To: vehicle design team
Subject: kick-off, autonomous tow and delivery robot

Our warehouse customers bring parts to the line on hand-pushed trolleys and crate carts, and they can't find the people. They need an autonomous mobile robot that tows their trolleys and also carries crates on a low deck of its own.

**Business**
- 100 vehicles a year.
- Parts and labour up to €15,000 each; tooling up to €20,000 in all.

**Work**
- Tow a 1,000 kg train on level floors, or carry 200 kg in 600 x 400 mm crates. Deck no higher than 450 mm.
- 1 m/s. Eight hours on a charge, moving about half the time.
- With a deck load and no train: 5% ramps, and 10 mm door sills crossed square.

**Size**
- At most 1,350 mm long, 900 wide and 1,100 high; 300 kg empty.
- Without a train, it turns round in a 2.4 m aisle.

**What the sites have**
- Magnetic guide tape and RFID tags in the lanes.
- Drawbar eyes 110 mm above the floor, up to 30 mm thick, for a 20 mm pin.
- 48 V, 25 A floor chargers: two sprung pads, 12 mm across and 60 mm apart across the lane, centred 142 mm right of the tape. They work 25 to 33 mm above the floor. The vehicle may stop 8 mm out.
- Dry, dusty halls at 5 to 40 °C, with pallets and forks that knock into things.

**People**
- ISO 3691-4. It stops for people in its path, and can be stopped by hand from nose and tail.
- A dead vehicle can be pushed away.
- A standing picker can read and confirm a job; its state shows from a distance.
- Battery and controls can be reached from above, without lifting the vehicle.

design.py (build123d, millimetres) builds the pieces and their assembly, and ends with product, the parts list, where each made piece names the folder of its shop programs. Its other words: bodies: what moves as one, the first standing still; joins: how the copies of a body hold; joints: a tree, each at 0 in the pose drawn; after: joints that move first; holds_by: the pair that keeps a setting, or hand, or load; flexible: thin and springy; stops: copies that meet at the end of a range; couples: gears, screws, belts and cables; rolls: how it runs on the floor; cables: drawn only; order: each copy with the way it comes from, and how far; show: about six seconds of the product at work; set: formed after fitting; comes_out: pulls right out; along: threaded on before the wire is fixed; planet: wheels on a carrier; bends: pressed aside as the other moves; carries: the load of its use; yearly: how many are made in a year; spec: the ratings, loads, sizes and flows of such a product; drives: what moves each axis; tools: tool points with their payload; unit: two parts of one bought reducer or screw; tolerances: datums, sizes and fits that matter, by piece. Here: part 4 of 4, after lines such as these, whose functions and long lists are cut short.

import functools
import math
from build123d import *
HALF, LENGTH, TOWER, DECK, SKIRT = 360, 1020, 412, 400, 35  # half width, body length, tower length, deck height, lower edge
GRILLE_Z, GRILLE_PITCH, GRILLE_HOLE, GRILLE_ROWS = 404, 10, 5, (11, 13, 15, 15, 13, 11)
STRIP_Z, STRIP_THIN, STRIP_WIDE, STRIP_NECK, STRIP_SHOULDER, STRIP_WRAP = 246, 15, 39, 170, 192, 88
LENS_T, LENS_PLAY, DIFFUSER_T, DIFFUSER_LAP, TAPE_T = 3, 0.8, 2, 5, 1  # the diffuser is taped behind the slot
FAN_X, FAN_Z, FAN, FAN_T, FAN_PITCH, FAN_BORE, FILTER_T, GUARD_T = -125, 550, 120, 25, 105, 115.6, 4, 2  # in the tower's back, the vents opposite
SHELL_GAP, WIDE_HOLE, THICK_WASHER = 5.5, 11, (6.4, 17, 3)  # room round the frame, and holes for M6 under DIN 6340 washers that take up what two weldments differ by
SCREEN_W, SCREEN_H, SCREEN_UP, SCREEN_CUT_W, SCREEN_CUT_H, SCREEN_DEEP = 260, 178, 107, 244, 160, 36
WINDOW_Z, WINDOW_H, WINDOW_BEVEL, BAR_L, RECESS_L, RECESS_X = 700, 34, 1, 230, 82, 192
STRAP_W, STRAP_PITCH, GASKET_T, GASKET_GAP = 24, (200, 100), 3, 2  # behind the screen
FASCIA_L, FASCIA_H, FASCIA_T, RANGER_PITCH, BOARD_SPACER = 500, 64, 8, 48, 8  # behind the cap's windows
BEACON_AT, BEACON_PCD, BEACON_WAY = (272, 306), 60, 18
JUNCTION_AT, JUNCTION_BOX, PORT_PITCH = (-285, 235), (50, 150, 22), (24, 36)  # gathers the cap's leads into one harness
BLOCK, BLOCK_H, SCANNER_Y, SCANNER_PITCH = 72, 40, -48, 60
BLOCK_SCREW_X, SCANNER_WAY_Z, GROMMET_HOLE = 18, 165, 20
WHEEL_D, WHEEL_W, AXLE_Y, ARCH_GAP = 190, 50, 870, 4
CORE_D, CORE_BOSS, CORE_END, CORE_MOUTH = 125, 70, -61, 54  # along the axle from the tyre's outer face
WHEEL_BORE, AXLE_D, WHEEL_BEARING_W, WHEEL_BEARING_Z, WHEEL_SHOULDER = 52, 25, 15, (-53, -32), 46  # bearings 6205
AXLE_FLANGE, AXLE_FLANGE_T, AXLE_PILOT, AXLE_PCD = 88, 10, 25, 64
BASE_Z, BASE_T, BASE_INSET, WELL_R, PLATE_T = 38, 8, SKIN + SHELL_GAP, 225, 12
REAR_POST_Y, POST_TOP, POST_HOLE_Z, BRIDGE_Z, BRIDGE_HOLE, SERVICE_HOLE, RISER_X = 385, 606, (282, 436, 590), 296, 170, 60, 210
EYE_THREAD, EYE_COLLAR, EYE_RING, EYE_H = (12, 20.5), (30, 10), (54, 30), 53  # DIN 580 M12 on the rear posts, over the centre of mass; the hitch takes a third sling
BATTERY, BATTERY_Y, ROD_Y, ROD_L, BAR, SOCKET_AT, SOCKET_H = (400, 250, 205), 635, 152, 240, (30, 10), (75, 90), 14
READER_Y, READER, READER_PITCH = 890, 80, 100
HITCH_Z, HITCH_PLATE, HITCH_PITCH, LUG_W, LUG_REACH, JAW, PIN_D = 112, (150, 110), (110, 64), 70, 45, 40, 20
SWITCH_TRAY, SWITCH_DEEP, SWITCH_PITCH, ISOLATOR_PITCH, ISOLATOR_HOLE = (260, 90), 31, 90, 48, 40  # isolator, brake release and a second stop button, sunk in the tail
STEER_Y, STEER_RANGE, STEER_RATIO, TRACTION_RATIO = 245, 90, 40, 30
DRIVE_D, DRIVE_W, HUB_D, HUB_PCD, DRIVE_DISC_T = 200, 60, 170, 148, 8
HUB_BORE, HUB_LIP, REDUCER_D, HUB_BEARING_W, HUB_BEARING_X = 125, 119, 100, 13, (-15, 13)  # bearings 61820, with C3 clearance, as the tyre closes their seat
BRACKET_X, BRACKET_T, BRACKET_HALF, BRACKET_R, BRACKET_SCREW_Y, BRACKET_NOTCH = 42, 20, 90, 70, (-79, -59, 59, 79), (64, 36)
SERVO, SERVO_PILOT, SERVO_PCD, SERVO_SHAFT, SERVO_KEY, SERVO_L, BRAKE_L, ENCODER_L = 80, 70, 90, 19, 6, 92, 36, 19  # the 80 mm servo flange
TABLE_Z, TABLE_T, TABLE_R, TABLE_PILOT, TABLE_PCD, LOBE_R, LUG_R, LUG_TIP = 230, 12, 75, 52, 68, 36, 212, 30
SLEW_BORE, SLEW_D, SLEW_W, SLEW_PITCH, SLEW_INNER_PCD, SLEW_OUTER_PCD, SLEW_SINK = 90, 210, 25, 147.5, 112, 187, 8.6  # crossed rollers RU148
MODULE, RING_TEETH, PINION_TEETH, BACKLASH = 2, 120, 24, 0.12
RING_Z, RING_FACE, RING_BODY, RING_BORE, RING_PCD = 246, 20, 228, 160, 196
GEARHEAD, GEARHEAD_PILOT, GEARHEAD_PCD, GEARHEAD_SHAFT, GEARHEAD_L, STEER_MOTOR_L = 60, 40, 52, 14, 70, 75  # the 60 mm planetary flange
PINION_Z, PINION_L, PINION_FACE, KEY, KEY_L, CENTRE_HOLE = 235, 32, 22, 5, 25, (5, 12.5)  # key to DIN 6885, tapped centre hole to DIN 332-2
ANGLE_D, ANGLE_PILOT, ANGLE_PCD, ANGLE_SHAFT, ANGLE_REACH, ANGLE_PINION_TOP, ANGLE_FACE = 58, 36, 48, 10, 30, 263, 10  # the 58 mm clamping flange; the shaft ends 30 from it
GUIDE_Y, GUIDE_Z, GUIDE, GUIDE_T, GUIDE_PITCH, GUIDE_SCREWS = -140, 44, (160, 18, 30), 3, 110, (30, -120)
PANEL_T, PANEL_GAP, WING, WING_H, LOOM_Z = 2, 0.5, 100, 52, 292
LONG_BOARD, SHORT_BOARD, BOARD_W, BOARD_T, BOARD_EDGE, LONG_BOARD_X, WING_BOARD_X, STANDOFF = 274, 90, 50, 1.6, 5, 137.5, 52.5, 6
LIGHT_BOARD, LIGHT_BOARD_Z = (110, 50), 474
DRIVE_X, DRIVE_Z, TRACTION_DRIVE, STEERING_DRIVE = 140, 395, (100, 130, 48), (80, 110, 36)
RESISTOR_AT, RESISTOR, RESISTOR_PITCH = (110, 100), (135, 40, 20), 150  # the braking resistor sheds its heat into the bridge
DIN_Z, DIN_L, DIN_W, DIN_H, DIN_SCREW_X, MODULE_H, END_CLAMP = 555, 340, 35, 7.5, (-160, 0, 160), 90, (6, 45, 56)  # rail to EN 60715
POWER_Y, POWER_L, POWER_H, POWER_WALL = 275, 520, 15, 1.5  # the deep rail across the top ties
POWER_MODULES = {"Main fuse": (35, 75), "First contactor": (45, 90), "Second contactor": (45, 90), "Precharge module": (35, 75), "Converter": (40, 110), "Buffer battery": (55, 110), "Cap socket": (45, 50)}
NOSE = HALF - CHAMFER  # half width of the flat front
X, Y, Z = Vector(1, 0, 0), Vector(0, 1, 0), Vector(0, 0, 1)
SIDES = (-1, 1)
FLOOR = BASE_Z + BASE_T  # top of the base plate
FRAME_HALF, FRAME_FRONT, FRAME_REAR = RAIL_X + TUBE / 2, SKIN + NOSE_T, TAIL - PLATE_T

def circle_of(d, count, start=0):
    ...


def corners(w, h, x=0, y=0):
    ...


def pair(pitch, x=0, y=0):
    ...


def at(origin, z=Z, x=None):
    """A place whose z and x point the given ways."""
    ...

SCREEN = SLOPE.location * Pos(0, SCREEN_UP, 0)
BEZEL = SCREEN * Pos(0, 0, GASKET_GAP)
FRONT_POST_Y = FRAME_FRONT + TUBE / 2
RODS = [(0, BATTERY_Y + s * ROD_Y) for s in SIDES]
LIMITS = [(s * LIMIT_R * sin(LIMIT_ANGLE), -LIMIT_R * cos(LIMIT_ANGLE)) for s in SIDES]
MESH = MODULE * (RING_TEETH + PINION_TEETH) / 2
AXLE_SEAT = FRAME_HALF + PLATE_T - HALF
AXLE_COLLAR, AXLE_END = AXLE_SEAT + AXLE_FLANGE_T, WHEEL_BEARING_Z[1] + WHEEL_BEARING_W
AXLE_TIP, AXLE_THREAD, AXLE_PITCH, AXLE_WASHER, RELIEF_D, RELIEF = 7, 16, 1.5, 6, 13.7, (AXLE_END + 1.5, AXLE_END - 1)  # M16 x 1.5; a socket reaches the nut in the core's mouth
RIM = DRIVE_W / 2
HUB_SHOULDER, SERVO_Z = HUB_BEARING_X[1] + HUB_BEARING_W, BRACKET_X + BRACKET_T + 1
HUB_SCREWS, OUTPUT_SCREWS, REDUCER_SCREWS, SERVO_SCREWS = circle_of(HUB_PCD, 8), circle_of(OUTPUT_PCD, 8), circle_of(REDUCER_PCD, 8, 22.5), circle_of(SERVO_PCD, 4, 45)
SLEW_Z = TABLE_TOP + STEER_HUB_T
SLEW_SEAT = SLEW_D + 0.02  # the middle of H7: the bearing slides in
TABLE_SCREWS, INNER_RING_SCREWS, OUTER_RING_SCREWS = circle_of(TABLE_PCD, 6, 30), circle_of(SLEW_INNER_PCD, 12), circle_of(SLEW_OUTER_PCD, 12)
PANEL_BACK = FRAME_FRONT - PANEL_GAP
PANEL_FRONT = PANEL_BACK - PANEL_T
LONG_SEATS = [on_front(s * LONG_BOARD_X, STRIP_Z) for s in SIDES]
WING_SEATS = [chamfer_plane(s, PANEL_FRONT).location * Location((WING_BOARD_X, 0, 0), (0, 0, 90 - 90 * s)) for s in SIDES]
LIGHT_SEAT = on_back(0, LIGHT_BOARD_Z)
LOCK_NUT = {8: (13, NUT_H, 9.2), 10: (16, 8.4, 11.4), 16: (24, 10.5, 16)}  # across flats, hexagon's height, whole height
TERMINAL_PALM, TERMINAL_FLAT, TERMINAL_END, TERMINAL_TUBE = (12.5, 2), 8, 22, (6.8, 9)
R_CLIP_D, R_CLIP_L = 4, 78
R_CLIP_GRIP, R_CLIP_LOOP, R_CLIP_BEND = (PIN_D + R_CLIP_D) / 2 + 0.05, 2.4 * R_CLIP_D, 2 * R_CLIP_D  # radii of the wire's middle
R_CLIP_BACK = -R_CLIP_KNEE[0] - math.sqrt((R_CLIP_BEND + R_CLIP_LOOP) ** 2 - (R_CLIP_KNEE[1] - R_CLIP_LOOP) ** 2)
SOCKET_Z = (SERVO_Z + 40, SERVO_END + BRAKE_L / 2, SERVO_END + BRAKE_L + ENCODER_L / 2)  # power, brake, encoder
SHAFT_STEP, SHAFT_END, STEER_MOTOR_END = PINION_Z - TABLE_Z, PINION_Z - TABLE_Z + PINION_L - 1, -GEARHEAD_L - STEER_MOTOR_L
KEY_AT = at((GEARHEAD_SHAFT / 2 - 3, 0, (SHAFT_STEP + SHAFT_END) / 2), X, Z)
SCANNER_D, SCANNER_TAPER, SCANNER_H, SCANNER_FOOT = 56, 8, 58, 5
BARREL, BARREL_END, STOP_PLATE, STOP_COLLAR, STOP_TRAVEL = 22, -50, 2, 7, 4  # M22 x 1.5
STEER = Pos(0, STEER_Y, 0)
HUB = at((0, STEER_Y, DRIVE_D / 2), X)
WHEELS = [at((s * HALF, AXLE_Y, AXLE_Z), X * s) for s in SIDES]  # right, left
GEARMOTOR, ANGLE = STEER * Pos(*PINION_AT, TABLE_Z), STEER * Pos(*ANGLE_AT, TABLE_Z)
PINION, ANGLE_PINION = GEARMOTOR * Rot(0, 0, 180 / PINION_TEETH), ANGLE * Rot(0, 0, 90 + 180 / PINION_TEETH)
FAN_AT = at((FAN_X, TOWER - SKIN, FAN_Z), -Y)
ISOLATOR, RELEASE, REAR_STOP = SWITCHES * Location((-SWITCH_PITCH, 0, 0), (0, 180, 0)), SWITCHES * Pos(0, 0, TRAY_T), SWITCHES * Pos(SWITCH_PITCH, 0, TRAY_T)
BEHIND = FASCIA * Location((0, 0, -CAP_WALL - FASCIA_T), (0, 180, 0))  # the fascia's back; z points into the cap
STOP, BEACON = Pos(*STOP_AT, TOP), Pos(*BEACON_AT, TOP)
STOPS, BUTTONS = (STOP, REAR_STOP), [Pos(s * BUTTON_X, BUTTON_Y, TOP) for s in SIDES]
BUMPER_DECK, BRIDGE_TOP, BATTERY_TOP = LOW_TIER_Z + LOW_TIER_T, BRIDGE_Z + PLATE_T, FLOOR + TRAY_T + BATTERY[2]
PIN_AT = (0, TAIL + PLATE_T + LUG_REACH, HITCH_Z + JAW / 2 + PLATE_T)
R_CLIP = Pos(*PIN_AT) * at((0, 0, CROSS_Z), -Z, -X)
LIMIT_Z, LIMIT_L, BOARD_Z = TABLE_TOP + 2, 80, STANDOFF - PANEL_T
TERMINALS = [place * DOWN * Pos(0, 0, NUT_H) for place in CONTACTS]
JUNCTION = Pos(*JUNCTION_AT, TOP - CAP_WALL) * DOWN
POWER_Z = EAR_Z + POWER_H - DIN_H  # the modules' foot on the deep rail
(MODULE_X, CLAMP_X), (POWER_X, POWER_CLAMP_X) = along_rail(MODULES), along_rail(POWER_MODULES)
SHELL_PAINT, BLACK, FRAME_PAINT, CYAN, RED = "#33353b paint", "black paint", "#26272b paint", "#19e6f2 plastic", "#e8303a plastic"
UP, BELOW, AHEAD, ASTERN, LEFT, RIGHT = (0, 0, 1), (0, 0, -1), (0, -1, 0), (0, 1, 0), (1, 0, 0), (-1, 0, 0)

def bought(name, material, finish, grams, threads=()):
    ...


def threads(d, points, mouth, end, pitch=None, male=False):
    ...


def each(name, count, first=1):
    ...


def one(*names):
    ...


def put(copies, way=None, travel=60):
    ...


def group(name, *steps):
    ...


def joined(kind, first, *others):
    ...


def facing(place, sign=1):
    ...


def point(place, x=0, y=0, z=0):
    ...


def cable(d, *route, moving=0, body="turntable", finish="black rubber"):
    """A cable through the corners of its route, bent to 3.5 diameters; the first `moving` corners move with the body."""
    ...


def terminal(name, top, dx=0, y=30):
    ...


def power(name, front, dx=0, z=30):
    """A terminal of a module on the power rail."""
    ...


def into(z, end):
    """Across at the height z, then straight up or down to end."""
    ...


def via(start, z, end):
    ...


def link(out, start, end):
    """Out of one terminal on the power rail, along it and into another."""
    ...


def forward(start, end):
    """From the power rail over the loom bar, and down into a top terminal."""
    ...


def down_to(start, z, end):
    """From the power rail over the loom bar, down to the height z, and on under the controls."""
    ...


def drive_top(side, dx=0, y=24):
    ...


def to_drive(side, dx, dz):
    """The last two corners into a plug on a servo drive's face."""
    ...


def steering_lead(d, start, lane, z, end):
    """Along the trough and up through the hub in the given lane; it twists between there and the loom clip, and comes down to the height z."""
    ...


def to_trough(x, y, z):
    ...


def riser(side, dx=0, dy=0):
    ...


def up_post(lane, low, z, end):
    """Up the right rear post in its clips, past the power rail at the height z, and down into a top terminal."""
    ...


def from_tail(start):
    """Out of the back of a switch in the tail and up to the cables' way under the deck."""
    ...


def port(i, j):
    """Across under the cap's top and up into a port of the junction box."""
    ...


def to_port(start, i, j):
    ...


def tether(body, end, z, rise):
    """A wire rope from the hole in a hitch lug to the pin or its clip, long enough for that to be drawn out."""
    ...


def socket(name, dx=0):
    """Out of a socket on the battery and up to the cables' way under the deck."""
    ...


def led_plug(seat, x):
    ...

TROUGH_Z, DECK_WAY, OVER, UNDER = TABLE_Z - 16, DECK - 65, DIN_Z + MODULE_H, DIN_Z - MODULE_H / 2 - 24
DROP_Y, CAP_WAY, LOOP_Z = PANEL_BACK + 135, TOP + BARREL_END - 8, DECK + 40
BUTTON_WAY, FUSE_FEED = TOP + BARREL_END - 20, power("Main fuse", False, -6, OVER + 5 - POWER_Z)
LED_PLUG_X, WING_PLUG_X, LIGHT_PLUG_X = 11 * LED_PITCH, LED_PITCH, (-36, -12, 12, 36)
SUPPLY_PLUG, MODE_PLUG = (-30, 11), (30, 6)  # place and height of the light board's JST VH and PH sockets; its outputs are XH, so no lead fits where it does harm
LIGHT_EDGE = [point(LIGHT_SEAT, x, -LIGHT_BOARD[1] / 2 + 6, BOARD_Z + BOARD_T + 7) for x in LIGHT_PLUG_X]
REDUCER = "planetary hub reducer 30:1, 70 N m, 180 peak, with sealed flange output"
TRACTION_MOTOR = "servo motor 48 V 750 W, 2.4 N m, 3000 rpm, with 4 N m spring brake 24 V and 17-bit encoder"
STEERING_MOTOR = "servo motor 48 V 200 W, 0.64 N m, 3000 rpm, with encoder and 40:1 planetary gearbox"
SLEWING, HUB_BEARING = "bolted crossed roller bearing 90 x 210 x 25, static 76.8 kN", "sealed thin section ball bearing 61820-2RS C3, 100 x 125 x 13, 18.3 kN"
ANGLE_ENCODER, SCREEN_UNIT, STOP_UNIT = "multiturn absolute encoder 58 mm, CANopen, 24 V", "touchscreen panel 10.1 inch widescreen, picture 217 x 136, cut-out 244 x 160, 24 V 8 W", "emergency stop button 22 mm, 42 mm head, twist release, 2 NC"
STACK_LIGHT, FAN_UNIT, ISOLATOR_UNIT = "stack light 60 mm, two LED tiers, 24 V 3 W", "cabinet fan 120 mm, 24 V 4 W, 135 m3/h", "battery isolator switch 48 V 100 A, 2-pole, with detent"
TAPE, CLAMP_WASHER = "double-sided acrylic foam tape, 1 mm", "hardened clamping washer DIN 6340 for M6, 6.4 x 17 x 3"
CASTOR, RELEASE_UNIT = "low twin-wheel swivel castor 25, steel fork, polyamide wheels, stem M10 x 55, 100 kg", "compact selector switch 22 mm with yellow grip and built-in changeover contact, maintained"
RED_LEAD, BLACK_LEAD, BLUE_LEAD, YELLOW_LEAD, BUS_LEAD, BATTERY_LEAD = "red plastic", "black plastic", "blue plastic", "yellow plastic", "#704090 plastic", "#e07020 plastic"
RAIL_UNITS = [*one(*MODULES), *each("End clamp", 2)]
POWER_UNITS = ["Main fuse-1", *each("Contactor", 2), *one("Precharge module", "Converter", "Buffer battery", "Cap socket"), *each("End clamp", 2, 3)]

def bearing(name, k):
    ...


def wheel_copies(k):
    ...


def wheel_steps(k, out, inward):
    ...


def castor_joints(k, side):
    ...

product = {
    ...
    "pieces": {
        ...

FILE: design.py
        "Castor wheel": bought(CASTOR, "pa6", "black plastic", 23),
        "Eye bolt": bought("eye bolt DIN580 M12, 340 kg, steel C15E, zinc-plated", "forged steel C15E", "zinc steel", 163, threads(EYE_THREAD[0], [(0, 0)], -EYE_THREAD[1], 0, male=True)),
        "R-clip": {**bought("R-clip 4 mm, for 16 to 20 mm pin, DIN11024, zinc-plated", "spring steel", "zinc steel", 18.19), "flexible": True},
        "Skirt washer": bought(CLAMP_WASHER, "hardened steel", "blackened steel", 4.6),
        "Hatch washer": bought(CLAMP_WASHER, "hardened steel", "blackened steel", 4.6),
        "Loom grommet": {**bought("rubber grommet for a 20 mm hole, 20 x 15, 2 mm panel", "rubber", "black rubber", 2), "flexible": True},
        "Scanner grommet": {**bought("rubber grommet for a 20 mm hole, 20 x 15, 1.5 mm panel", "rubber", "black rubber", 2), "flexible": True},
        "Lens tape": bought(TAPE + ", 5 wide", "foam", "grey rubber", 6),
        "Name plate tape": bought(TAPE + ", 38 wide", "foam", "grey rubber", 5),
        "Junction box tape": bought(TAPE + ", 38 wide", "foam", "grey rubber", 4),
        "Axle nut": bought("nylon-insert lock nut DIN 985 M16 x 1.5, 24 across flats, 16 high", "zinc steel", "zinc steel", 30, threads(AXLE_THREAD, [(0, 0)], 0, LOCK_NUT[AXLE_THREAD][1], AXLE_PITCH)),
        "Charge block sleeve": bought("steel spacer sleeve M6 x 10, bore 6.2, outside 8", "steel", "zinc steel", 1.6),
        "Slewing bearing outer ring": bought(SLEWING, "bearing steel", "ground steel", 3041),
        "Slewing bearing inner ring": bought(SLEWING, "bearing steel", "ground steel", 1859, threads(8, INNER_RING_SCREWS, 0, SLEW_W)),
        "Hub bearing inner ring": bought(HUB_BEARING, "bearing steel", "ground steel", 165),
        "Hub bearing outer ring": bought(HUB_BEARING, "bearing steel", "ground steel", 142),
        "Hub reducer housing": bought(REDUCER, "steel", "blackened steel", 2900, threads(6, REDUCER_SCREWS, BRACKET_X, RIM + 2) + threads(5, SERVO_SCREWS, SERVO_Z, SERVO_Z - 13)),
        "Hub reducer output": bought(REDUCER, "steel", "bright steel", 1700, threads(6, OUTPUT_SCREWS, -RIM, 15 - RIM)),
        "Hub reducer input": bought(REDUCER, "steel", "bright steel", 300),
        "Traction motor stator": bought(TRACTION_MOTOR, "aluminium", BLACK, 1900),
        "Traction motor rotor": bought(TRACTION_MOTOR, "steel", "bright steel", 900),
        "Traction brake": bought(TRACTION_MOTOR, "steel", BLACK, 750),
        "Traction encoder": bought(TRACTION_MOTOR, "aluminium", "#b02020 paint", 120),
        "Steering gearbox housing": bought(STEERING_MOTOR, "steel", "bright steel", 750, threads(5, circle_of(GEARHEAD_PCD, 4, 45), 0, -12)),
        "Steering gearbox shaft": bought(STEERING_MOTOR, "steel", "bright steel", 400, threads(CENTRE_HOLE[0], [(0, 0)], SHAFT_END, SHAFT_END - CENTRE_HOLE[1])),
        "Steering motor stator": bought(STEERING_MOTOR, "aluminium", BLACK, 680),
        "Steering motor rotor": bought(STEERING_MOTOR, "steel", "bright steel", 320),
        "Steering motor encoder": bought(STEERING_MOTOR, "aluminium", "#b02020 paint", 90),
        "Steering angle encoder": bought(ANGLE_ENCODER, "aluminium", "aluminium", 230, threads(4, circle_of(ANGLE_PCD, 3, 90), 0, -12)),
        "Steering angle encoder shaft": bought(ANGLE_ENCODER, "stainless steel", "bright steel", 50),
        "Limit switch": bought("inductive proximity switch M12 x 1, 4 mm range, 24 V", "brass", "nickel", 35, threads(12, [(0, 0)], 0, LIMIT_L, 1, True)),
        "Limit switch nut": bought("hex lock nut M12x1, 15 across flats, 2.5 high", "brass", "nickel", 1.9, threads(12, [(0, 0)], 0, 2.5, 1)),
        "Guide sensor": bought("magnetic tape guide sensor, 16 points, CANopen, 24 V 1 W", "aluminium", "#2050a0 paint", 180, threads(4, pair(GUIDE_PITCH), 0, 12)),
        "Tag reader": bought("RFID floor tag reader, 24 V 2 W", "pbt", "#d8b020 plastic", 260),
        "Battery": bought("lithium iron phosphate battery 48 V 50 Ah, 100 A peak, with BMS protection, thermistor, fuse and CANopen", "stainless steel", "stainless steel", 24000),
        "Speaker": bought("voice loudspeaker 78 mm, 8 ohm, 10 W", "zinc steel", BLACK, 178),
        "Traction servo drive": bought("servo drive 48 V, 25 A, 60 A peak, with 24 V logic supply, braking chopper, brake output and safe torque off", "aluminium", BLACK, 850),
        "Steering servo drive": bought("servo drive 48 V, 8 A, 20 A peak, with 24 V logic supply and safe torque off", "aluminium", BLACK, 400),
        "Braking resistor": bought("aluminium-housed braking resistor 5 ohm 100 W", "aluminium", "aluminium", 220),
        "DIN rail": bought("DIN rail TH35-7.5, 340 long", "zinc steel", "zinc steel", 116),
        "Power rail": bought("DIN rail TH35-15, 520 long", "zinc steel", "zinc steel", 350),
        "Main fuse": bought("rail fuse holder with 40 A main fuse, 10 A control fuse and minus link, 80 V DC", "pa6", "light grey plastic", 190),
        "Contactor": bought("DC contactor 48 V 80 A, 24 V coil, mirror contact", "pa6", "grey plastic", 520),
        "Precharge module": bought("rail precharge module 48 V: relay, 47 ohm 25 W resistor and 1 s timer", "pa6", "light grey plastic", 150),
        "Buffer battery": bought("rail buffer battery 24 V 1.2 Ah, sealed lead, with its charger and fuse", "abs", "dark grey plastic", 1400),
        "Cap socket": bought("rail interface module with a keyed 37-pole socket", "pa6", "green plastic", 110),
        "Junction box": bought("passive junction box, eight keyed M12 ports, with a 37-pole harness", "pbt", "black plastic", 260),
        "Converter": bought("rail DC-DC converter 48 V to 24 V, 10 A, 240 W", "aluminium", "aluminium", 620),
        "Terminal strip": bought("rail terminal block, 24 V distribution, 16 ways: eight with fuses of 1 or 2 A, and their returns", "pa6", "grey plastic", 125),
        "End clamp": bought("screwless end clamp for 35 mm rail, 6 wide", "pa6", "grey plastic", 7),
        "Safety relay": bought("safety relay, two channels, manual reset, 24 V 3 W", "pa6", "#e8c020 plastic", 200),
        "Scanner relay": bought("safety relay, two channels, automatic restart, instant and 1.5 s delayed contacts, 24 V 3 W", "pa6", "#e8c020 plastic", 220),
        "Brake relay": bought("rail relay 24 V 0.5 W, two changeover contacts, 6 A", "pa6", "grey plastic", 70),
        "Controller": bought("vehicle controller with CANopen, Ethernet and 32 I/O, 24 V 12 W", "aluminium", "dark grey paint", 650),
        "Radio": bought("rail WLAN radio client with antenna, 24 V 5 W", "aluminium", "dark grey paint", 280),
        "Radio antenna": bought("rail WLAN radio client with antenna, 24 V 5 W", "abs", "black plastic", 20),
        "Voice module": bought("rail voice module with 10 W amplifier, 24 V", "abs", "light grey plastic", 110),
        "Fan frame": bought(FAN_UNIT, "pbt", "black plastic", 102),
        "Fan rotor": bought(FAN_UNIT, "pbt", "dark grey plastic", 70),
        "Fan filter": bought("fan guard 120 with filter mat", "abs", "black plastic", 35),
        "Fan guard": bought("finger guard for a 120 fan", "abs", "black plastic", 18),
        "Isolator switch": bought(ISOLATOR_UNIT, "pa6", "black plastic", 260, threads(4, corners(ISOLATOR_PITCH, ISOLATOR_PITCH), 0, 10)),
        "Isolator knob": bought(ISOLATOR_UNIT, "pa6", RED, 20),
        "Brake release switch": bought(RELEASE_UNIT, "pa6", "black plastic", 45, threads(BARREL, [(0, 0)], -16, 0, 1.5, True)),
        "Brake release lever": bought(RELEASE_UNIT, "pa6", "#e8c020 plastic", 5),
        "Range sensor": bought("infrared range sensor with dark window, 24 V 1 W", "pc", "black plastic", 60),
        "Touchscreen": bought(SCREEN_UNIT, "abs", "#1c1d20 plastic", 950, threads(4, corners(*STRAP_PITCH), -SCREEN_DEEP, 9 - SCREEN_DEEP)),
        "Touchscreen glass": bought(SCREEN_UNIT, "glass", "#0b0b0d plastic", 100),
        "Stop button plate": bought("legend plate 70 mm for a 22 mm stop button", "abs", RED, 10),
        "Stop button": bought(STOP_UNIT, "pa6", RED, 40, threads(BARREL, [(0, 0)], -16, 0, 1.5, True)),
        "Stop button head": bought(STOP_UNIT, "pa6", RED, 14),
        "Start button": bought("flush push button 22 mm, green, momentary, 1 NO", "pa6", "#38a848 plastic", 25, threads(BARREL, [(0, 0)], -16, 0, 1.5, True)),
        "Start button cap": bought("flush push button 22 mm, green, momentary, 1 NO", "pa6", "#38a848 plastic", 3),
        "Reset button": bought("flush push button 22 mm, red, momentary, 1 NO", "pa6", RED, 25, threads(BARREL, [(0, 0)], -16, 0, 1.5, True)),
        "Reset button cap": bought("flush push button 22 mm, red, momentary, 1 NO", "pa6", RED, 3),
        "Button ring nut": bought("ring nut M22 x 1.5 for panel buttons", "pa6", "grey plastic", 4, threads(BARREL, [(0, 0)], 0, 6, 1.5)),
        "Stack light foot": bought(STACK_LIGHT, "aluminium", "chrome", 180, threads(4, circle_of(BEACON_PCD, 3, 90), 0, 8)),
        "Stack light red tier": bought(STACK_LIGHT, "pc", RED, 45),
        "Stack light blue tier": bought(STACK_LIGHT, "pc", "#45dcf5 plastic", 70),
        "Stack light lid": bought(STACK_LIGHT, "aluminium", "chrome", 25),
        "Safety scanner": bought("safety laser scanner, 190 degrees, two channels, warning field and switched field sets, 24 V 5 W", "pc", "#d41c28 plastic", 320),
    },
    "bodies": {
        "frame": [],
        "turntable": [*one("Slewing bearing inner ring", "Steering hub", "Turntable", "Wheel bracket", "Hub reducer housing", "Hub circlip", "Traction motor stator", "Traction brake", "Traction encoder",
                           "Steering gearbox housing", "Steering motor stator", "Steering motor encoder", "Steering angle encoder", "Guide bracket", "Guide sensor", "Cable trough"),
                      *each("Inner ring screw", 12), *each("Turntable screw", 6), *each("Bracket screw", 4), *each("Bracket dowel", 2), *each("Reducer screw", 8), *each("Hub bearing inner ring", 2), *each("Motor screw", 4),
                      *each("Gearbox screw", 4), *each("Encoder screw", 3), *each("Guide bracket screw, thread lock", 2), *each("Guide sensor screw, thread lock", 2), *each("Trough screw, thread lock", 2)],
        "drive wheel": [*one("Drive hub", "Drive tyre", "Drive tyre band", "Drive disc", "Hub spacer", "Hub reducer output"), *each("Hub bearing outer ring", 2), *each("Drive disc screw", 16)],
        "traction rotor": one("Traction motor rotor", "Hub reducer input"),
        "steering pinion": one("Steering gearbox shaft", "Pinion key", "Steering pinion", "Pinion end plate", "Pinion screw, thread lock"),
        "steering rotor": one("Steering motor rotor"),
        "encoder pinion": one("Steering angle encoder shaft", "Encoder pinion", "Set screw, thread lock"),
        "right wheel": wheel_copies(1),
        "left wheel": wheel_copies(2),
        "right castor": ["Castor fork-1"],
        "right castor wheel": ["Castor wheel-1"],
        "left castor": ["Castor fork-2"],
        "left castor wheel": ["Castor wheel-2"],
        "stop head": ["Stop button head-1"],
        "rear stop head": ["Stop button head-2"],
        "release lever": one("Brake release lever"),
        "isolator knob": one("Isolator knob"),
        "hitch pin": one("Hitch pin"),
        "R-clip": one("R-clip"),
    },
    "joins": [
        # MIG fillets on frame, bumper and hitch; the shell's seams are TIG welded and ground flush
        *joined("weld", "Base plate-1", *each("Rail", 2), *each("Axle plate", 2), *one("Nose plate", "Tail plate", "Battery tray")),
        *joined("weld", "Bridge-1", *each("Tower post", 4), *each("Tie", 2)),
        *[join for k in (1, 2) for join in (
            *joined("weld", f"Rail-{k}", *one("Nose plate", "Tail plate"), *each("Tower post", 2, 2 * k - 1), f"Deck post-{k}", f"Axle plate-{k}"),
            *joined("weld", f"Tie-{k}", *each("Tower post", 2, 2 * k - 1)), *joined("weld", f"Tie-{k + 2}", *each("Tower post", 2, 2 * k - 1)),
            *joined("weld", f"Deck rail-{k}", f"Tower post-{2 * k}", f"Deck post-{k}", "Hatch beam-1", *each("Cross member", 2)),
            *joined("weld", f"Axle plate-{k}", f"Deck post-{k}"), *joined("weld", "Nose plate-1", f"Tower post-{2 * k - 1}", f"Plate shoe-{k}"), *joined("weld", f"Tower post-{2 * k}", f"Post cap-{k}"),
            *joined("weld", f"Side panel-{k}", *one("Front panel", "Deck cover", "Tail panel", "Tower back"), *each("Cap tab", 2, 2 * k - 1), f"Skirt bar-{k}"),
            *joined("weld", f"Ball corner-{k}", *one("Deck cover", "Tail panel")),
            *joined("weld", f"Bumper post-{k}", *one("Low tier", "Top tier"), f"Middle tier-{k}"), *joined("weld", "Bumper back-1", f"Middle tier-{k}"),
            *joined("weld", "Hitch plate-1", f"Hitch lug-{k}"), *joined("press", f"Rear tyre band-{k}", f"Wheel core-{k}"))],
        *joined("weld", "Loom bar-1", *each("Tie", 2, 3)),
        *joined("weld", "Deck cover-1", *one("Tail panel", "Tower back")),
        *joined("weld", "Bumper back-1", *one("Low tier", "Top tier")),
        *joined("weld", "Tail plate-1", "Switch tray-1"),
        *joined("weld", "Hatch-1", "Load stop-1", *each("Hatch rib", 2)),
        *joined("press", "Drive hub-1", "Drive tyre band-1", *each("Hub bearing outer ring", 2)),
        *joined("press", "Wheel bracket-1", *each("Bracket dowel", 2)),
        *[join for k in (1, 2) for join in joined("press", f"Wheel core-{k}", *each("Wheel bearing outer ring", 2, 2 * k - 1))],
        *joined("snap", "DIN rail-1", *RAIL_UNITS),
        *joined("snap", "Power rail-1", *POWER_UNITS),
        *joined("press", "Electrical plate-1", *each("Standoff", 12), *each("Clinch nut M4", 11), *each("Clinch nut M3", 4)),
        *[join for k, tube in enumerate(("Tie-3", "Tie-4", "Tower post-2", "Tower post-4")) for join in joined("crimp", tube, *each("Rivet nut", 2, 2 * k + 1))],
        *[[f"Cap lug-{k}", f"Cap insert-{k}", "press"] for k in (1, 2)],  # the knurled inserts are melted in
        *[join for k in range(1, 5) for join in ([f"Cap block-{k}", f"Cap magnet-{k}", "glue"], [f"Cap tab-{k}", f"Cap magnet-{k}", "magnet"])],
        # elastic foam tape holds acrylic to steel; solvent cement joins acrylic to acrylic and ABS to ABS
        *joined("glue", "Lens tape-1", *one("Front panel", "Strip diffuser")),
        *joined("glue", "Name plate tape-1", *one("Front panel", "Name plate")),
        *joined("glue", "Junction box tape-1", *one("Cap", "Junction box")),
        *joined("glue", "Strip diffuser-1", "Strip lens-1"),
        *joined("glue", "Touchscreen-1", "Touchscreen glass-1"),  # the bought panel's own elastic bond
        *joined("glue", "Cap-1", "Fascia-1", *each("Cap block", 4), *each("Cap lug", 2)),
        *joined("glue", "Cap-1", "Screen gasket-1"),  # cut from self-adhesive sheet
    ],
    "joints": [
        {"name": "steering", "type": "hinge", "on": "frame", "moves": "turntable", "at": point(STEER, z=SLEW_Z + SLEW_W / 2), "axis": UP, "range": [-STEER_RANGE, STEER_RANGE]},  # limit switches and buffers lie beyond it
        {"name": "traction", "type": "hinge", "on": "turntable", "moves": "drive wheel", "at": point(HUB), "axis": LEFT},
        {"name": "traction rotor", "type": "hinge", "on": "turntable", "moves": "traction rotor", "at": point(HUB, z=SERVO_Z + SERVO_L / 2), "axis": LEFT},
        {"name": "steering pinion", "type": "hinge", "on": "turntable", "moves": "steering pinion", "at": point(GEARMOTOR), "axis": UP},
        {"name": "steering rotor", "type": "hinge", "on": "turntable", "moves": "steering rotor", "at": point(GEARMOTOR, z=-GEARHEAD_L), "axis": UP},
        {"name": "encoder pinion", "type": "hinge", "on": "turntable", "moves": "encoder pinion", "at": point(ANGLE), "axis": UP},
        {"name": "right wheel", "type": "hinge", "on": "frame", "moves": "right wheel", "at": point(WHEELS[0], z=-WHEEL_W / 2), "axis": LEFT},
        {"name": "left wheel", "type": "hinge", "on": "frame", "moves": "left wheel", "at": point(WHEELS[1], z=-WHEEL_W / 2), "axis": LEFT},
        *castor_joints(0, "right"), *castor_joints(1, "left"),
        {"name": "emergency stop", "type": "slide", "on": "frame", "moves": "stop head", "at": point(STOP), "axis": BELOW, "range": [0, STOP_TRAVEL], "holds_by": one("Stop button head", "Stop button")},
        {"name": "rear emergency stop", "type": "slide", "on": "frame", "moves": "rear stop head", "at": point(REAR_STOP), "axis": AHEAD, "range": [0, STOP_TRAVEL], "holds_by": ["Stop button head-2", "Stop button-2"]},
        {"name": "brake release", "type": "hinge", "on": "frame", "moves": "release lever", "at": point(RELEASE), "axis": AHEAD, "range": [0, 90], "holds_by": one("Brake release lever", "Brake release switch")},
        {"name": "isolator", "type": "hinge", "on": "frame", "moves": "isolator knob", "at": point(ISOLATOR), "axis": AHEAD, "range": [0, 90], "holds_by": one("Isolator knob", "Isolator switch")},
        {"name": "hitch pin", "type": "slide", "on": "frame", "moves": "hitch pin", "at": PIN_AT, "axis": UP, "range": [0, 90], "comes_out": True, "holds_by": "hand", "after": {"R-clip": 80}},
        {"name": "R-clip", "type": "slide", "on": "frame", "moves": "R-clip", "at": point(R_CLIP), "axis": LEFT, "range": [0, 80], "comes_out": True, "holds_by": one("R-clip", "Hitch pin")},  # drawn out, it hangs on its tether
    ],
    "stops": [{"joint": "hitch pin", "at": 0, "between": ["Hitch pin-1", "Hitch lug-2"]}],
    "bends": [one("R-clip", "Hitch pin")],
    "couples": [
        {"follows": "traction rotor", "drive": "traction", "ratio": TRACTION_RATIO, "between": one("Hub reducer input", "Hub reducer output"), "unit": True},
        {"follows": "steering pinion", "drive": "steering", "ratio": RING_TEETH / PINION_TEETH, "between": one("Steering pinion", "Ring gear"), "planet": True},
        {"follows": "encoder pinion", "drive": "steering", "ratio": RING_TEETH / PINION_TEETH, "between": one("Encoder pinion", "Ring gear"), "planet": True},
        {"follows": "steering rotor", "drive": "steering pinion", "ratio": STEER_RATIO, "between": one("Steering motor rotor", "Steering gearbox shaft"), "unit": True},
    ],
    "drives": [
        {"joint": "traction", "by": one("Traction motor stator", "Traction motor rotor"), "rated": 65, "peak": 170, "speed": 573, "brake": True},
        {"joint": "steering", "by": one("Steering motor stator", "Steering motor rotor"), "rated": 100, "peak": 200, "speed": 90, "brake": False},
    ],
    "rolls": {"along": AHEAD, "wheels": [["traction", "Drive tyre-1"], ["right wheel", "Rear tyre-1"], ["left wheel", "Rear tyre-2"]], "driven_by": "traction"},
    "tools": [{"on": "Hatch-1", "at": [0, BATTERY_Y + 70, DECK], "payload_kg": 200}],
    "carries": [{"on": one("Deck cover", "Hatch"), "newtons": 2000}],
    # 48 V rail: battery, 50 A and 100 A peak -> two-pole isolator in the tail -> 40 A fuse -> both contactors in series -> traction drive (20 A, 55 A peak) and steering drive (6 A, 15 A peak).
    # The precharge module bridges the second contactor with 47 ohm, 1.1 A at most, and lets it close 1 s after the first. The traction drive's chopper feeds the braking resistor when the pack is full.
    # The minus goes from the isolator through the fuse holder's link to both drives and the converter. The drives' leads are 6 mm2, the converter's 2.5; the frame carries no current.
    # 24 V rail: 10 A control fuse -> converter, 10 A -> buffer battery and terminal strip -> controller, both safety relays, both drives' logic, radio, voice module and light board; sensors and screen are fed through their signal cables.
    # The terminal strip's feed is 2 x 1.5 mm2. Each of its eight branches has a fuse of its own there: 2 A for the controller, 1 A for the others.
    # Traction motor and its encoder: cables to the traction drive. Its brake, 24 V 0.5 A: through the brake relay to that drive's brake output.
    # Brake release switch: throws the brake relay, which feeds the brake from the buffer battery for two hours and holds the torque-off loop open, so that a dead vehicle can be pushed.
    # Steering motor, its encoder and both limit switches: cables to the steering drive. Angle encoder, guide sensor, tag reader and battery: CANopen to the controller.
    # Both stop buttons and the reset button: two channels to the safety relay, which latches, and drops both contactors and both drives' torque-off inputs; the brake then closes.
    # Scanner: its warning field slows the vehicle through the controller, which picks the field set for speed and steering angle. Its protective field opens the scanner relay:
    # the motor brakes at once, torque-off and the brake follow after 1.5 s, the contactors stay shut, and travel resumes by itself 2 s after the field is clear.
    # The vehicle travels and charges forward only; it backs at 0.3 m/s while the start button is held.
    # The cap's buttons, range sensors, screen, stack light and LED board: junction box -> one harness with a service loop -> cap socket -> safety relay, controller and light board.
    # The other LED boards and the fan: the light board. Speaker: the voice module.
    # Charge contacts: the battery's charge socket, which its BMS keeps dead until it sees a charger's voltage.
    "cables": [
        cable(13, *from_tail(point(ISOLATOR, -15, 0, 50)), *socket("power")[::-1], finish=BATTERY_LEAD),
        cable(13, *from_tail(point(ISOLATOR, 15, 0, 50)), (riser(1)[0], RODS[1][1], DECK_WAY), (*riser(1), DECK_WAY), (*riser(1), OVER + 5),
              (FUSE_FEED[0], riser(1)[1], OVER + 5), FUSE_FEED, finish=BATTERY_LEAD),
        *[cable(7, point(place, TERMINAL_END, 0, TERMINAL_TUBE[0] / 2), *via(point(place, TERMINAL_END + 30, 0, TERMINAL_TUBE[0] / 2), DECK_WAY - 20, socket("charge", dx)[0]), finish=finish)
          for place, dx, finish in zip(TERMINALS, (-15, 15), (RED_LEAD, BLACK_LEAD))],
        cable(6, *link(-30, power("Main fuse", True, 0, 45), power("First contactor", True, 0, 45)), finish=RED_LEAD),
        cable(6, *link(30, power("First contactor", False), power("Second contactor", False, 8)), finish=RED_LEAD),
        *[cable(3, *link(out, power("Second contactor", out < 0, -16, 48), power("Precharge module", out < 0, 6, 48)), finish=RED_LEAD) for out in (-15, 15)],
        cable(6, *down_to(power("Second contactor", True, 12, 20), UNDER, drive_top(1, -32)), finish=RED_LEAD),

        cable(6, *down_to(power("Second contactor", True, 0, 20), UNDER, drive_top(-1, 15)), finish=RED_LEAD),
        cable(6, *down_to(power("Main fuse", True, 10, 20), UNDER, drive_top(1, 42, 16)), finish=BLACK_LEAD),
        cable(6, *down_to(power("Main fuse", True, 0, 20), UNDER - 8, drive_top(-1, 30)), finish=BLACK_LEAD),
        *[cable(4, *link(45, power("Main fuse", False, -12, z), power("Converter", False, 0, z)), finish=finish) for z, finish in ((52, RED_LEAD), (14, BLACK_LEAD))],
        cable(5, (RESISTOR_AT[0], RESISTOR_AT[1] + RESISTOR[1] / 2, BRIDGE_TOP + 10), (RESISTOR_AT[0], DROP_Y, BRIDGE_TOP + 10), (RESISTOR_AT[0], DROP_Y, DRIVE_Z - 30), *to_drive(1, 0, -30)),
        cable(7, *forward(power("Converter", True, 10, 60), terminal("Terminal strip", True, 18, 12)), finish=BLUE_LEAD),
        cable(4, *link(-18, power("Converter", True, -10, 70), power("Buffer battery", True, 12, 70)), finish=BLUE_LEAD),
        *[cable(4, *via(terminal("Terminal strip", True, dx, y), OVER - 30 + y / 2, terminal(name, True, 0, y)), finish=BLUE_LEAD)
          for name, dx, y in (("Safety relay", -18, 10), ("Scanner relay", -12, 16), ("Controller", -6, 22), ("Radio", 0, 28), ("Voice module", 6, 36))],
        *[cable(3, *via(terminal("Terminal strip", False, 10 * s, 34), UNDER - 4, drive_top(s, 30 * s, 26)), finish=BLUE_LEAD) for s in SIDES],
        cable(3, *forward(power("Buffer battery", True, 0, 40), terminal("Brake relay", True, 0, 46)), finish=BLUE_LEAD),
        cable(4, *via(terminal("Brake relay", False, 4, 36), UNDER + 6, drive_top(1, 20, 34))),
        cable(4, *from_tail(point(RELEASE, z=BARREL_END)), (riser(-1)[0], RODS[1][1], DECK_WAY + 5), *up_post((0, -4), DECK_WAY + 5, OVER + 18, terminal("Brake relay", True, 0, 53))),
        cable(4, *from_tail(point(REAR_STOP, z=BARREL_END)), (riser(-1)[0], RODS[1][1], DECK_WAY - 5), *up_post((0, 4), DECK_WAY - 5, OVER + 24, terminal("Safety relay", True, 6, 84)), finish=YELLOW_LEAD),
        *[cable(3, *forward(power(name, True, -10, 36), terminal("Safety relay", True, 6, y)), finish=YELLOW_LEAD) for name, y in (("First contactor", 62), ("Precharge module", 72))],
        cable(3, *link(-22, power("Precharge module", True, 0, 54), power("Second contactor", True, -6, 54)), finish=YELLOW_LEAD),
        *[cable(3, *via(terminal(name, False, -4, 50), UNDER + 10, terminal("Scanner relay", False, dx, 50)), finish=YELLOW_LEAD) for name, dx in (("Safety relay", -6), ("Brake relay", 6))],
        *[cable(3, *via(terminal("Scanner relay", False, 6 * s, 84), UNDER - 14, drive_top(s, -15 * (s > 0), 26)), finish=YELLOW_LEAD) for s in SIDES],
        *[cable(3, *via(terminal(name, True, -5, y), OVER - 32 + y / 8, terminal("Controller", True, 40, y)), finish=BUS_LEAD) for name, y in (("Safety relay", 46), ("Scanner relay", 56))],
        *[cable(4, *via(terminal("Controller", False, dx, 40), UNDER + 8, end), finish=BUS_LEAD)
          for dx, end in ((40, drive_top(1, 10)), (-20, drive_top(-1, -15)), (-35, terminal("Radio", False)), (-45, terminal("Voice module", False)))],
        steering_lead(10, to_trough(SOCKET_Z[0], -5, DRIVE_D / 2 + SERVO / 2 + 12), (5.5, -4), DRIVE_Z + 30, to_drive(1, 0, 30)),
        steering_lead(5, to_trough(SOCKET_Z[1], 5, DRIVE_D / 2 + SERVO / 2 + 8), (8.5, 4), UNDER - 26, into(UNDER - 26, terminal("Brake relay", False, 4, 53))),
        steering_lead(6, to_trough(SOCKET_Z[2], 5, DRIVE_D / 2 + 40), (2.5, 5.5), DRIVE_Z, to_drive(1, -15, 0)),
        steering_lead(7, [(GEARHEAD / 2 + 12 - MESH, -5, TABLE_Z - GEARHEAD_L - 25), *to_trough(-72, -5, TABLE_Z - GEARHEAD_L - 25)], (-4.5, -4), DRIVE_Z + 30, to_drive(-1, 0, 30)),
        steering_lead(6, [(36 - MESH, 5, TABLE_Z + STEER_MOTOR_END - ENCODER_L / 2), *to_trough(-72, 5, TABLE_Z + STEER_MOTOR_END - ENCODER_L / 2)], (-7, 3), DRIVE_Z, to_drive(-1, 0, 0)),
        steering_lead(5, [(-41, MESH, TABLE_Z - 28), (-65, MESH, TABLE_Z - 28), (-55, 40, TROUGH_Z)], (-3, 8.5), UNDER - 10, into(UNDER - 10, terminal("Controller", False, 20, 52))),
        steering_lead(5, [*to_trough(-45, GUIDE_Y - GUIDE[1] / 2, GUIDE_Z + GUIDE[2] / 2), (-55, -35, TROUGH_Z)], (-1, -9.5), UNDER - 20, into(UNDER - 20, terminal("Controller", False, 10, 52))),
        *[cable(4, point(STEER, *spot, LIMIT_Z + LIMIT_L), point(STEER, *spot, DRIVE_Z - 30), *to_drive(-1, dx, -30)) for spot, dx in zip(LIMITS, (-12, 12))],
        cable(5, *socket("bus"), *up_post((3, 0), DECK_WAY, OVER, terminal("Controller", True, -40, 56))),
        cable(5, (-20, READER_Y - READER / 2, FLOOR + 18), (-20, READER_Y - READER, FLOOR + 18), (riser(-1, -3)[0], READER_Y - READER, FLOOR + 18),
              *up_post((-3, 0), FLOOR + 18, OVER + 8, terminal("Controller", True, -30, 56))),
        *[cable(6, (0, SCANNER_Y + SCANNER_D / 2, z), (0, FRAME_FRONT + 1, z), (-150, FRAME_FRONT + 1, z), (x, FRONT_POST_Y, z), (x, FRONT_POST_Y, DRIVE_Z - 30), *via((x, 85, DRIVE_Z + 20), level, end), finish=finish)
          for x, z, level, end, finish in ((-RISER_X, SCANNER_WAY_Z - 3.5, UNDER - 20, terminal("Scanner relay", False, 0, 68), YELLOW_LEAD),
                                           (8 - RISER_X, SCANNER_WAY_Z + 3.5, UNDER, terminal("Controller", False, -10, 54), BUS_LEAD))],
        *[cable(5, *via(point(place, z=BARREL_END), BUTTON_WAY, port(i, j)[-1]), finish=finish) for place, i, j, finish in ((STOP, -1, 0, YELLOW_LEAD), (BUTTONS[0], 1, 1, "black rubber"), (BUTTONS[1], -1, 2, "black rubber"))],
        cable(6, *to_port(point(BEACON), 1, 3)),
        cable(7, point(BEZEL, z=-SCREEN_DEEP), point(BEZEL, z=-SCREEN_DEEP - 85), *port(-1, 3)),
        *[cable(4, point(BEHIND, -s * RECESS_X, 0, 22), *to_port(point(BEHIND, -s * RECESS_X, 0, 100), s, j)) for s, j in zip(SIDES, (1, 2))],
        cable(3, *[point(BEHIND, LED_PLUG_X, BOARD_W / 2 + rise, LENS_T + BOARD_SPACER - 2) for rise in (0, 18)], *port(1, 0)),
        cable(12, *[point(JUNCTION, 0, -JUNCTION_BOX[1] / 2 - out, JUNCTION_BOX[2] / 2) for out in (0, 45)], (JUNCTION_AT[0], JUNCTION_AT[1] + JUNCTION_BOX[1] / 2 + 45, LOOP_Z),
              *via((*JUNCTION_AT, LOOP_Z), WINDOW_Z + 15, (POWER_X["Cap socket"], POWER_Y, POWER_Z + POWER_MODULES["Cap socket"][1]))),
        cable(5, *forward(power("Cap socket", True, 12, 24), terminal("Safety relay", True, -5, 84)), finish=YELLOW_LEAD),
        cable(8, *forward(power("Cap socket", True, 0, 32), terminal("Controller", True, 10, 54))),
        cable(3, *via(terminal("Voice module", False, -8, 36), GRILLE_Z + 70, (-70, PANEL_BACK + 36, GRILLE_Z + 20))[:3], (-70, PANEL_BACK + 22, GRILLE_Z), (-25, PANEL_BACK + 22, GRILLE_Z)),
        *[cable(3, point(LIGHT_SEAT, x, LIGHT_BOARD[1] / 2 - 6, BOARD_Z + BOARD_T + high), point(LIGHT_SEAT, x, LIGHT_BOARD[1] / 2 - 6, 42), *into(DIN_Z - MODULE_H / 2 - 17, end))
          for (x, high), end in ((SUPPLY_PLUG, terminal("Terminal strip", False, -18, 26)), (MODE_PLUG, terminal("Controller", False, 30, 26)))],
        *[cable(3, start, (start[0], 75, start[2]), (4 * s, 75, LOOM_Z + 60), (4 * s, PANEL_BACK + 20, LOOM_Z + 40), (4 * s, PANEL_BACK + 20, LOOM_Z), (4 * s, PANEL_FRONT - 11, LOOM_Z),
                *led_plug(seat, -s * LED_PLUG_X)[::-1]) for s, seat, start in zip(SIDES, LONG_SEATS, (LIGHT_EDGE[2], LIGHT_EDGE[1]))],
        *[cable(3, *led_plug(seat, s * LED_PLUG_X), point(Location(), s * (NOSE - 4), PANEL_FRONT - 10, STRIP_Z + BOARD_W / 2 + 16), *led_plug(wing, WING_PLUG_X)[::-1]) for s, seat, wing in zip(SIDES, LONG_SEATS, WING_SEATS)],
        cable(3, *down_to(power("Cap socket", True, -12, 16), LIGHT_EDGE[0][2] - 10, LIGHT_EDGE[0])[:3], (LIGHT_EDGE[0][0], 110, LIGHT_EDGE[0][2]), LIGHT_EDGE[0]),
        cable(3, LIGHT_EDGE[3], (LIGHT_EDGE[3][0], 150, LIGHT_EDGE[3][2]), point(FAN_AT, 0, -FAN / 2 - 15, 90), point(FAN_AT, 0, -FAN / 2 - 15, FAN_T / 2), point(FAN_AT, 0, -FAN / 2, FAN_T / 2)),
        tether("hitch pin", point(Pos(*PIN_AT), PIN_D / 2, 0, 17), PIN_AT[2], 45),
        tether("R-clip", point(R_CLIP, R_CLIP_BACK - R_CLIP_LOOP - R_CLIP_D / 2, R_CLIP_LOOP), HITCH_Z - JAW / 2 - PLATE_T, -30),
    ],
    # each weldment is coated before anything is fitted to it
    "order": [
        put("Base plate-1"), put(each("Rail", 2), UP), put(one("Nose plate", "Tail plate", "Battery tray"), UP, 150), put(each("Tower post", 4) + each("Deck post", 2), UP, 120),
        put(each("Axle plate", 2), UP, 400), put("Bridge-1", UP, 330), put(each("Tie", 2), UP, 320), put(each("Tie", 2, 3), UP), put(each("Deck rail", 2), UP, 260),
        put(["Hatch beam-1", "Loom bar-1", *each("Cross member", 2), *each("Post cap", 2)], UP), put("Switch tray-1", ASTERN), put(each("Plate shoe", 2), AHEAD),
        put(each("Rivet nut", 4) + each("Eye bolt", 2), UP), put(each("Rivet nut", 2, 5), LEFT), put(each("Rivet nut", 2, 7), RIGHT),
        *[put([f"Castor {part}-{k}" for part in ("stem", "fork", "wheel")], BELOW, 70) for k in (1, 2)], put(each("Castor washer", 2), UP), put(each("Castor nut", 2), UP),
        *wheel_steps(1, RIGHT, LEFT), *wheel_steps(2, LEFT, RIGHT),
        group("drive unit",
              put(bearing("Slewing", 1)), put("Steering hub-1", BELOW), put(each("Inner ring screw", 12), BELOW), put("Ring gear-1", UP), put(each("Outer ring screw", 12), BELOW),
              group("turntable", put("Turntable-1"), put("Wheel bracket-1", BELOW), put(each("Bracket screw", 4) + each("Bracket dowel", 2), UP)), put("@turntable", BELOW), put(each("Turntable screw", 6), BELOW, 240),
              put("Cable trough-1", BELOW, 200), put(each("Trough screw, thread lock", 2), BELOW, 240),
              group("drive wheel",
                    put(one("Hub reducer housing", "Hub reducer output", "Hub reducer input")),
                    group("hub", put("Drive hub-1"), put(one("Drive tyre", "Drive tyre band"), RIGHT, 70), put(bearing("Hub", 2), RIGHT, 80), put("Hub spacer-1", RIGHT), put(bearing("Hub", 1), RIGHT)),
                    put("@hub", RIGHT, 80), put("Hub circlip-1", RIGHT), put("Drive disc-1", RIGHT), put(each("Drive disc screw", 16), RIGHT)),
              put("@drive wheel", RIGHT, 260), put(each("Reducer screw", 8), LEFT),
              put(one("Traction motor stator", "Traction motor rotor", "Traction brake", "Traction encoder"), LEFT, 100), put(each("Motor screw", 4), LEFT, 170),
              group("steering motor", put(one("Steering gearbox housing", "Steering gearbox shaft", "Steering motor stator", "Steering motor rotor", "Steering motor encoder")), put("Pinion key-1", facing(PINION * KEY_AT), 30)),
              put("@steering motor", BELOW, 280), put(each("Gearbox screw", 4), UP, 90), put("Steering pinion-1", UP, 80), put("Pinion end plate-1", UP), put("Pinion screw, thread lock-1", UP),
              put(one("Steering angle encoder", "Steering angle encoder shaft"), BELOW, 280), put(each("Encoder screw", 3), UP, 90), put("Encoder pinion-1", UP), put("Set screw, thread lock-1", facing(ANGLE_PINION * at((0, 0, 0), X)), 50),
              group("guide sensor", put("Guide bracket-1"), put("Guide sensor-1", AHEAD), put(each("Guide sensor screw, thread lock", 2), ASTERN)), put("@guide sensor", AHEAD, 120), put(each("Guide bracket screw, thread lock", 2), BELOW, 250)),
        put("@drive unit", BELOW, 280), put(each("Bridge screw", 6), UP, 340),
        *[step for k in (1, 2) for step in (group(f"stop {k}", put(f"Stop post-{k}"), put(f"Stop buffer-{k}", UP, 80)), put(f"@stop {k}", BELOW, 270))],
        put(each("Bridge screw", 2, 7), UP, 340), put(each("Limit switch", 2), UP, 380), put(each("Limit switch nut", 2), UP, 320),
        put("Braking resistor-1", UP, 330), put(each("Resistor screw, thread lock", 2), UP, 330),
        put("Tag reader-1", UP, 380), put(each("Reader screw, thread lock", 2), UP, 380), put(each("Battery rod", 2), UP, 380), put([*each("Rod nut", 2), "Battery key screw, thread lock-1"], UP, 380),
        put(each("Cable clip", 2), LEFT), put(each("Cable clip", 2, 3), RIGHT), put(each("Clip screw, thread lock", 2), LEFT), put(each("Clip screw, thread lock", 2, 3), RIGHT),
        put("Loom clip-1", BELOW), put("Loom clip screw, thread lock-1", BELOW),
        group("charge block", put("Charge block-1"), put(each("Charge contact", 2), BELOW), put(each("Contact nut", 2) + each("Charge block sleeve", 2), UP), put(each("Ring terminal", 2), UP), put(each("Contact nut", 2, 3), UP)),
        put("@charge block", UP, 380), put(each("Charge block washer", 2), UP, 380), put(each("Charge block screw", 2), UP, 380),
        {"put": one("Isolator switch", "Isolator knob"), "path": [[0, -80, 0], [0, 0, 260]]}, put([*each("Isolator screw", 4), "Stop button plate-2"], ASTERN),
        put(["Stop button-2", "Stop button head-2", *one("Brake release switch", "Brake release lever")], ASTERN, 90), put(each("Button ring nut", 2, 4), AHEAD),
        group("shell",
              put("Front panel-1"), put("Side panel-1", RIGHT), put("Side panel-2", LEFT), put(each("Skirt bar", 2), BELOW), put("Tower back-1", UP, 400), put("Tail panel-1", ASTERN), put("Deck cover-1", UP, 400),
              put(each("Ball corner", 2), UP), put(each("Cap tab", 4), UP, 150),
              *[{"put": [copy], "path": [[0, 30, 0], [0, 0, 520]]} for copy in one("Lens tape", "Strip diffuser")], put(one("Strip lens", "Name plate tape"), AHEAD, 100), put("Name plate-1", AHEAD), put("Scanner grommet-1", AHEAD),
              group("fan", put(one("Fan frame", "Fan rotor")), put("Fan guard-1", AHEAD), put(each("Guard screw", 4), AHEAD)), put("@fan", AHEAD), put("Fan filter-1", ASTERN), put(each("Fan screw", 4), ASTERN)),
        {"put": ["@shell"], "path": [[0, -SHELL_GAP / 2, 0], [0, 0, 730]]},
        group("bumper",
              put("Low tier-1"), put(["Bumper back-1", *each("Bumper post", 2)], UP), put(each("Middle tier", 2), AHEAD, 260), put("Top tier-1", UP),
              group("scanner", put("Scanner block-1"), put("Safety scanner-1", UP), put(each("Scanner screw", 4), UP, 70)), put("@scanner", AHEAD, 120), put(each("Block screw", 2), BELOW)),
        put("@bumper", AHEAD, 170), put(each("Bumper screw", 4), AHEAD, 130), put(each("Skirt washer", 6), BELOW), put(each("Skirt screw, thread lock", 6), BELOW),
        group("hitch", put("Hitch plate-1"), put(each("Hitch lug", 2), ASTERN)), put("@hitch", ASTERN), put(each("Hitch screw", 4), ASTERN, 120), put("Hitch pin-1", UP, 100), put("R-clip-1", LEFT, 70),
        group("controls",
              put("Electrical plate-1"), put(each("Standoff", 4), ASTERN), put(each("Standoff", 2, 5), facing(WING_SEATS[0], -1)), put(each("Standoff", 2, 7), facing(WING_SEATS[1], -1)),
              put(each("Standoff", 4, 9) + each("Clinch nut M4", 11), AHEAD), put(each("Clinch nut M3", 4), ASTERN), put("Loom grommet-1", AHEAD),
              put([*each("Long LED board", 2), "Speaker-1"], AHEAD), put(each("Board screw", 4) + each("Speaker screw, thread lock", 4), AHEAD),
              *[step for k, seat in enumerate(WING_SEATS) for step in (put(f"Short LED board-{k + 1}", facing(seat)), put(each("Board screw", 2, 5 + 2 * k), facing(seat)))],
              put(one("Light board", "Traction servo drive", "Steering servo drive", "DIN rail"), ASTERN), put(each("Board screw", 4, 9) + each("Drive screw, thread lock", 8) + each("Rail screw, thread lock", 3), ASTERN, 80),
              put([*RAIL_UNITS, "Radio antenna-1"], ASTERN)),
        put("@controls", UP, 580), put(each("Plate screw, thread lock", 2), UP, 130),
        group("power", put("Power rail-1"), put(POWER_UNITS, UP)), put("@power", UP, 130), put(each("Power rail screw, thread lock", 2), UP, 130),
        put("Battery-1", UP, 380), put("Battery bar-1", UP, 170), put(each("Battery nut", 2), UP, 170),
        group("hatch", put("Hatch-1"), put(each("Hatch rib", 2), BELOW), put("Load stop-1", UP)), put("@hatch", UP), put(each("Hatch washer", 2), UP), put(each("Hatch screw", 2), UP),
        group("cap",
              put("Cap-1"), *[step for k in range(1, 5) for step in (group(f"cap block {k}", put(f"Cap block-{k}"), put(f"Cap magnet-{k}", BELOW)), put(f"@cap block {k}", BELOW))],
              *[step for k in (1, 2) for step in (group(f"cap lug {k}", put(f"Cap lug-{k}"), put(f"Cap insert-{k}", ASTERN)), put(f"@cap lug {k}", BELOW))],
              group("fascia", put("Fascia-1"), put(["Bar lens-1", *each("Range sensor", 2)], facing(BEHIND)), put(each("Board spacer", 2), facing(BEHIND)), put("Long LED board-3", facing(BEHIND)),
                    put(each("Bar screw", 2) + each("Range sensor screw", 4), facing(BEHIND))),
              put("@fascia", BELOW, 130), put("Screen gasket-1", facing(SCREEN)), put(one("Touchscreen", "Touchscreen glass"), facing(SCREEN)), put(each("Screen strap", 2), facing(SCREEN, -1), 50),
              put(each("Strap screw", 4), facing(SCREEN, -1), 50),
              put(one("Stop button plate", "Stack light foot", "Stack light red tier", "Stack light blue tier", "Stack light lid"), UP),
              put(one("Stop button", "Stop button head", "Start button", "Start button cap", "Reset button", "Reset button cap"), UP, 70),
              put([*each("Button ring nut", 3), *each("Stack light spring washer", 3), "Junction box tape-1"], BELOW, 200), put([*each("Stack light screw", 3), "Junction box-1"], BELOW, 200)),
        put("@cap", UP, 170), put(each("Cap screw", 2), ASTERN),  # all is wired from above, and the cap's harness plugged in, before the cap goes on
    ],
    "show": [{"light": True, "seconds": 0.4}, {"move": {"traction": 400}, "seconds": 1.5}, {"move": {"steering": 60}, "seconds": 0.8}, {"move": {"steering": -60}, "seconds": 1.5},
             {"move": {"steering": 0}, "seconds": 0.8}, {"move": {"traction": 720}, "seconds": 1.3}],
    "tolerances": {  # bearing and tyre seats
        "Stub axle": {"general": "ISO 2768-mK", "datums": [[20, 0, AXLE_SEAT], [AXLE_PILOT / 2, 0, AXLE_SEAT - 4]], "features": [{"at": [AXLE_D / 2, 0, WHEEL_BEARING_Z[1]], "size": "h6", "ra": 0.8}]},
        "Wheel core": {"general": "ISO 2768-mK", "datums": [[40, 0, 0], [WHEEL_BORE / 2, 0, AXLE_END - 5]],
                       "features": [*[{"at": [WHEEL_BORE / 2, 0, z + 5], "size": [-0.019, 0.011], "ra": 0.8} for z in WHEEL_BEARING_Z], {"at": [CORE_D / 2, 0, -WHEEL_W / 2], "size": "js7"}]},  # bores 52 N7
        "Drive hub": {"general": "ISO 2768-mK", "datums": [[HUB_D / 2 - 3, 0, -RIM], [HUB_BORE / 2, 0, 0]],
                      "features": [{"at": [HUB_BORE / 2, 0, 0], "size": [-0.02, 0.02], "ra": 0.8}, {"at": [HUB_D / 2, 0, 0], "size": "js7"}]},  # bore 125 M7
        "Ring gear": {"general": "ISO 2768-mK", "datums": [[RING_BODY / 2 - 5, 0, BRIDGE_Z], [SLEW_SEAT / 2, 0, SLEW_Z + SLEW_W / 2]],
                      "features": [{"at": [SLEW_SEAT / 2, 0, SLEW_Z + SLEW_W / 2], "size": [-0.02, 0.026], "ra": 1.6}]},  # 210 H7
        "together": [["Turntable", "Wheel bracket"]],
    },
    "spec": {"grams": 250000, "volts": 48, "watts": 250, "run_hours": 8, "loads": [{"on": "Hitch pin-1", "newtons": 1700, "way": ASTERN, "at": [0, PIN_AT[1], HITCH_Z]}]},
}
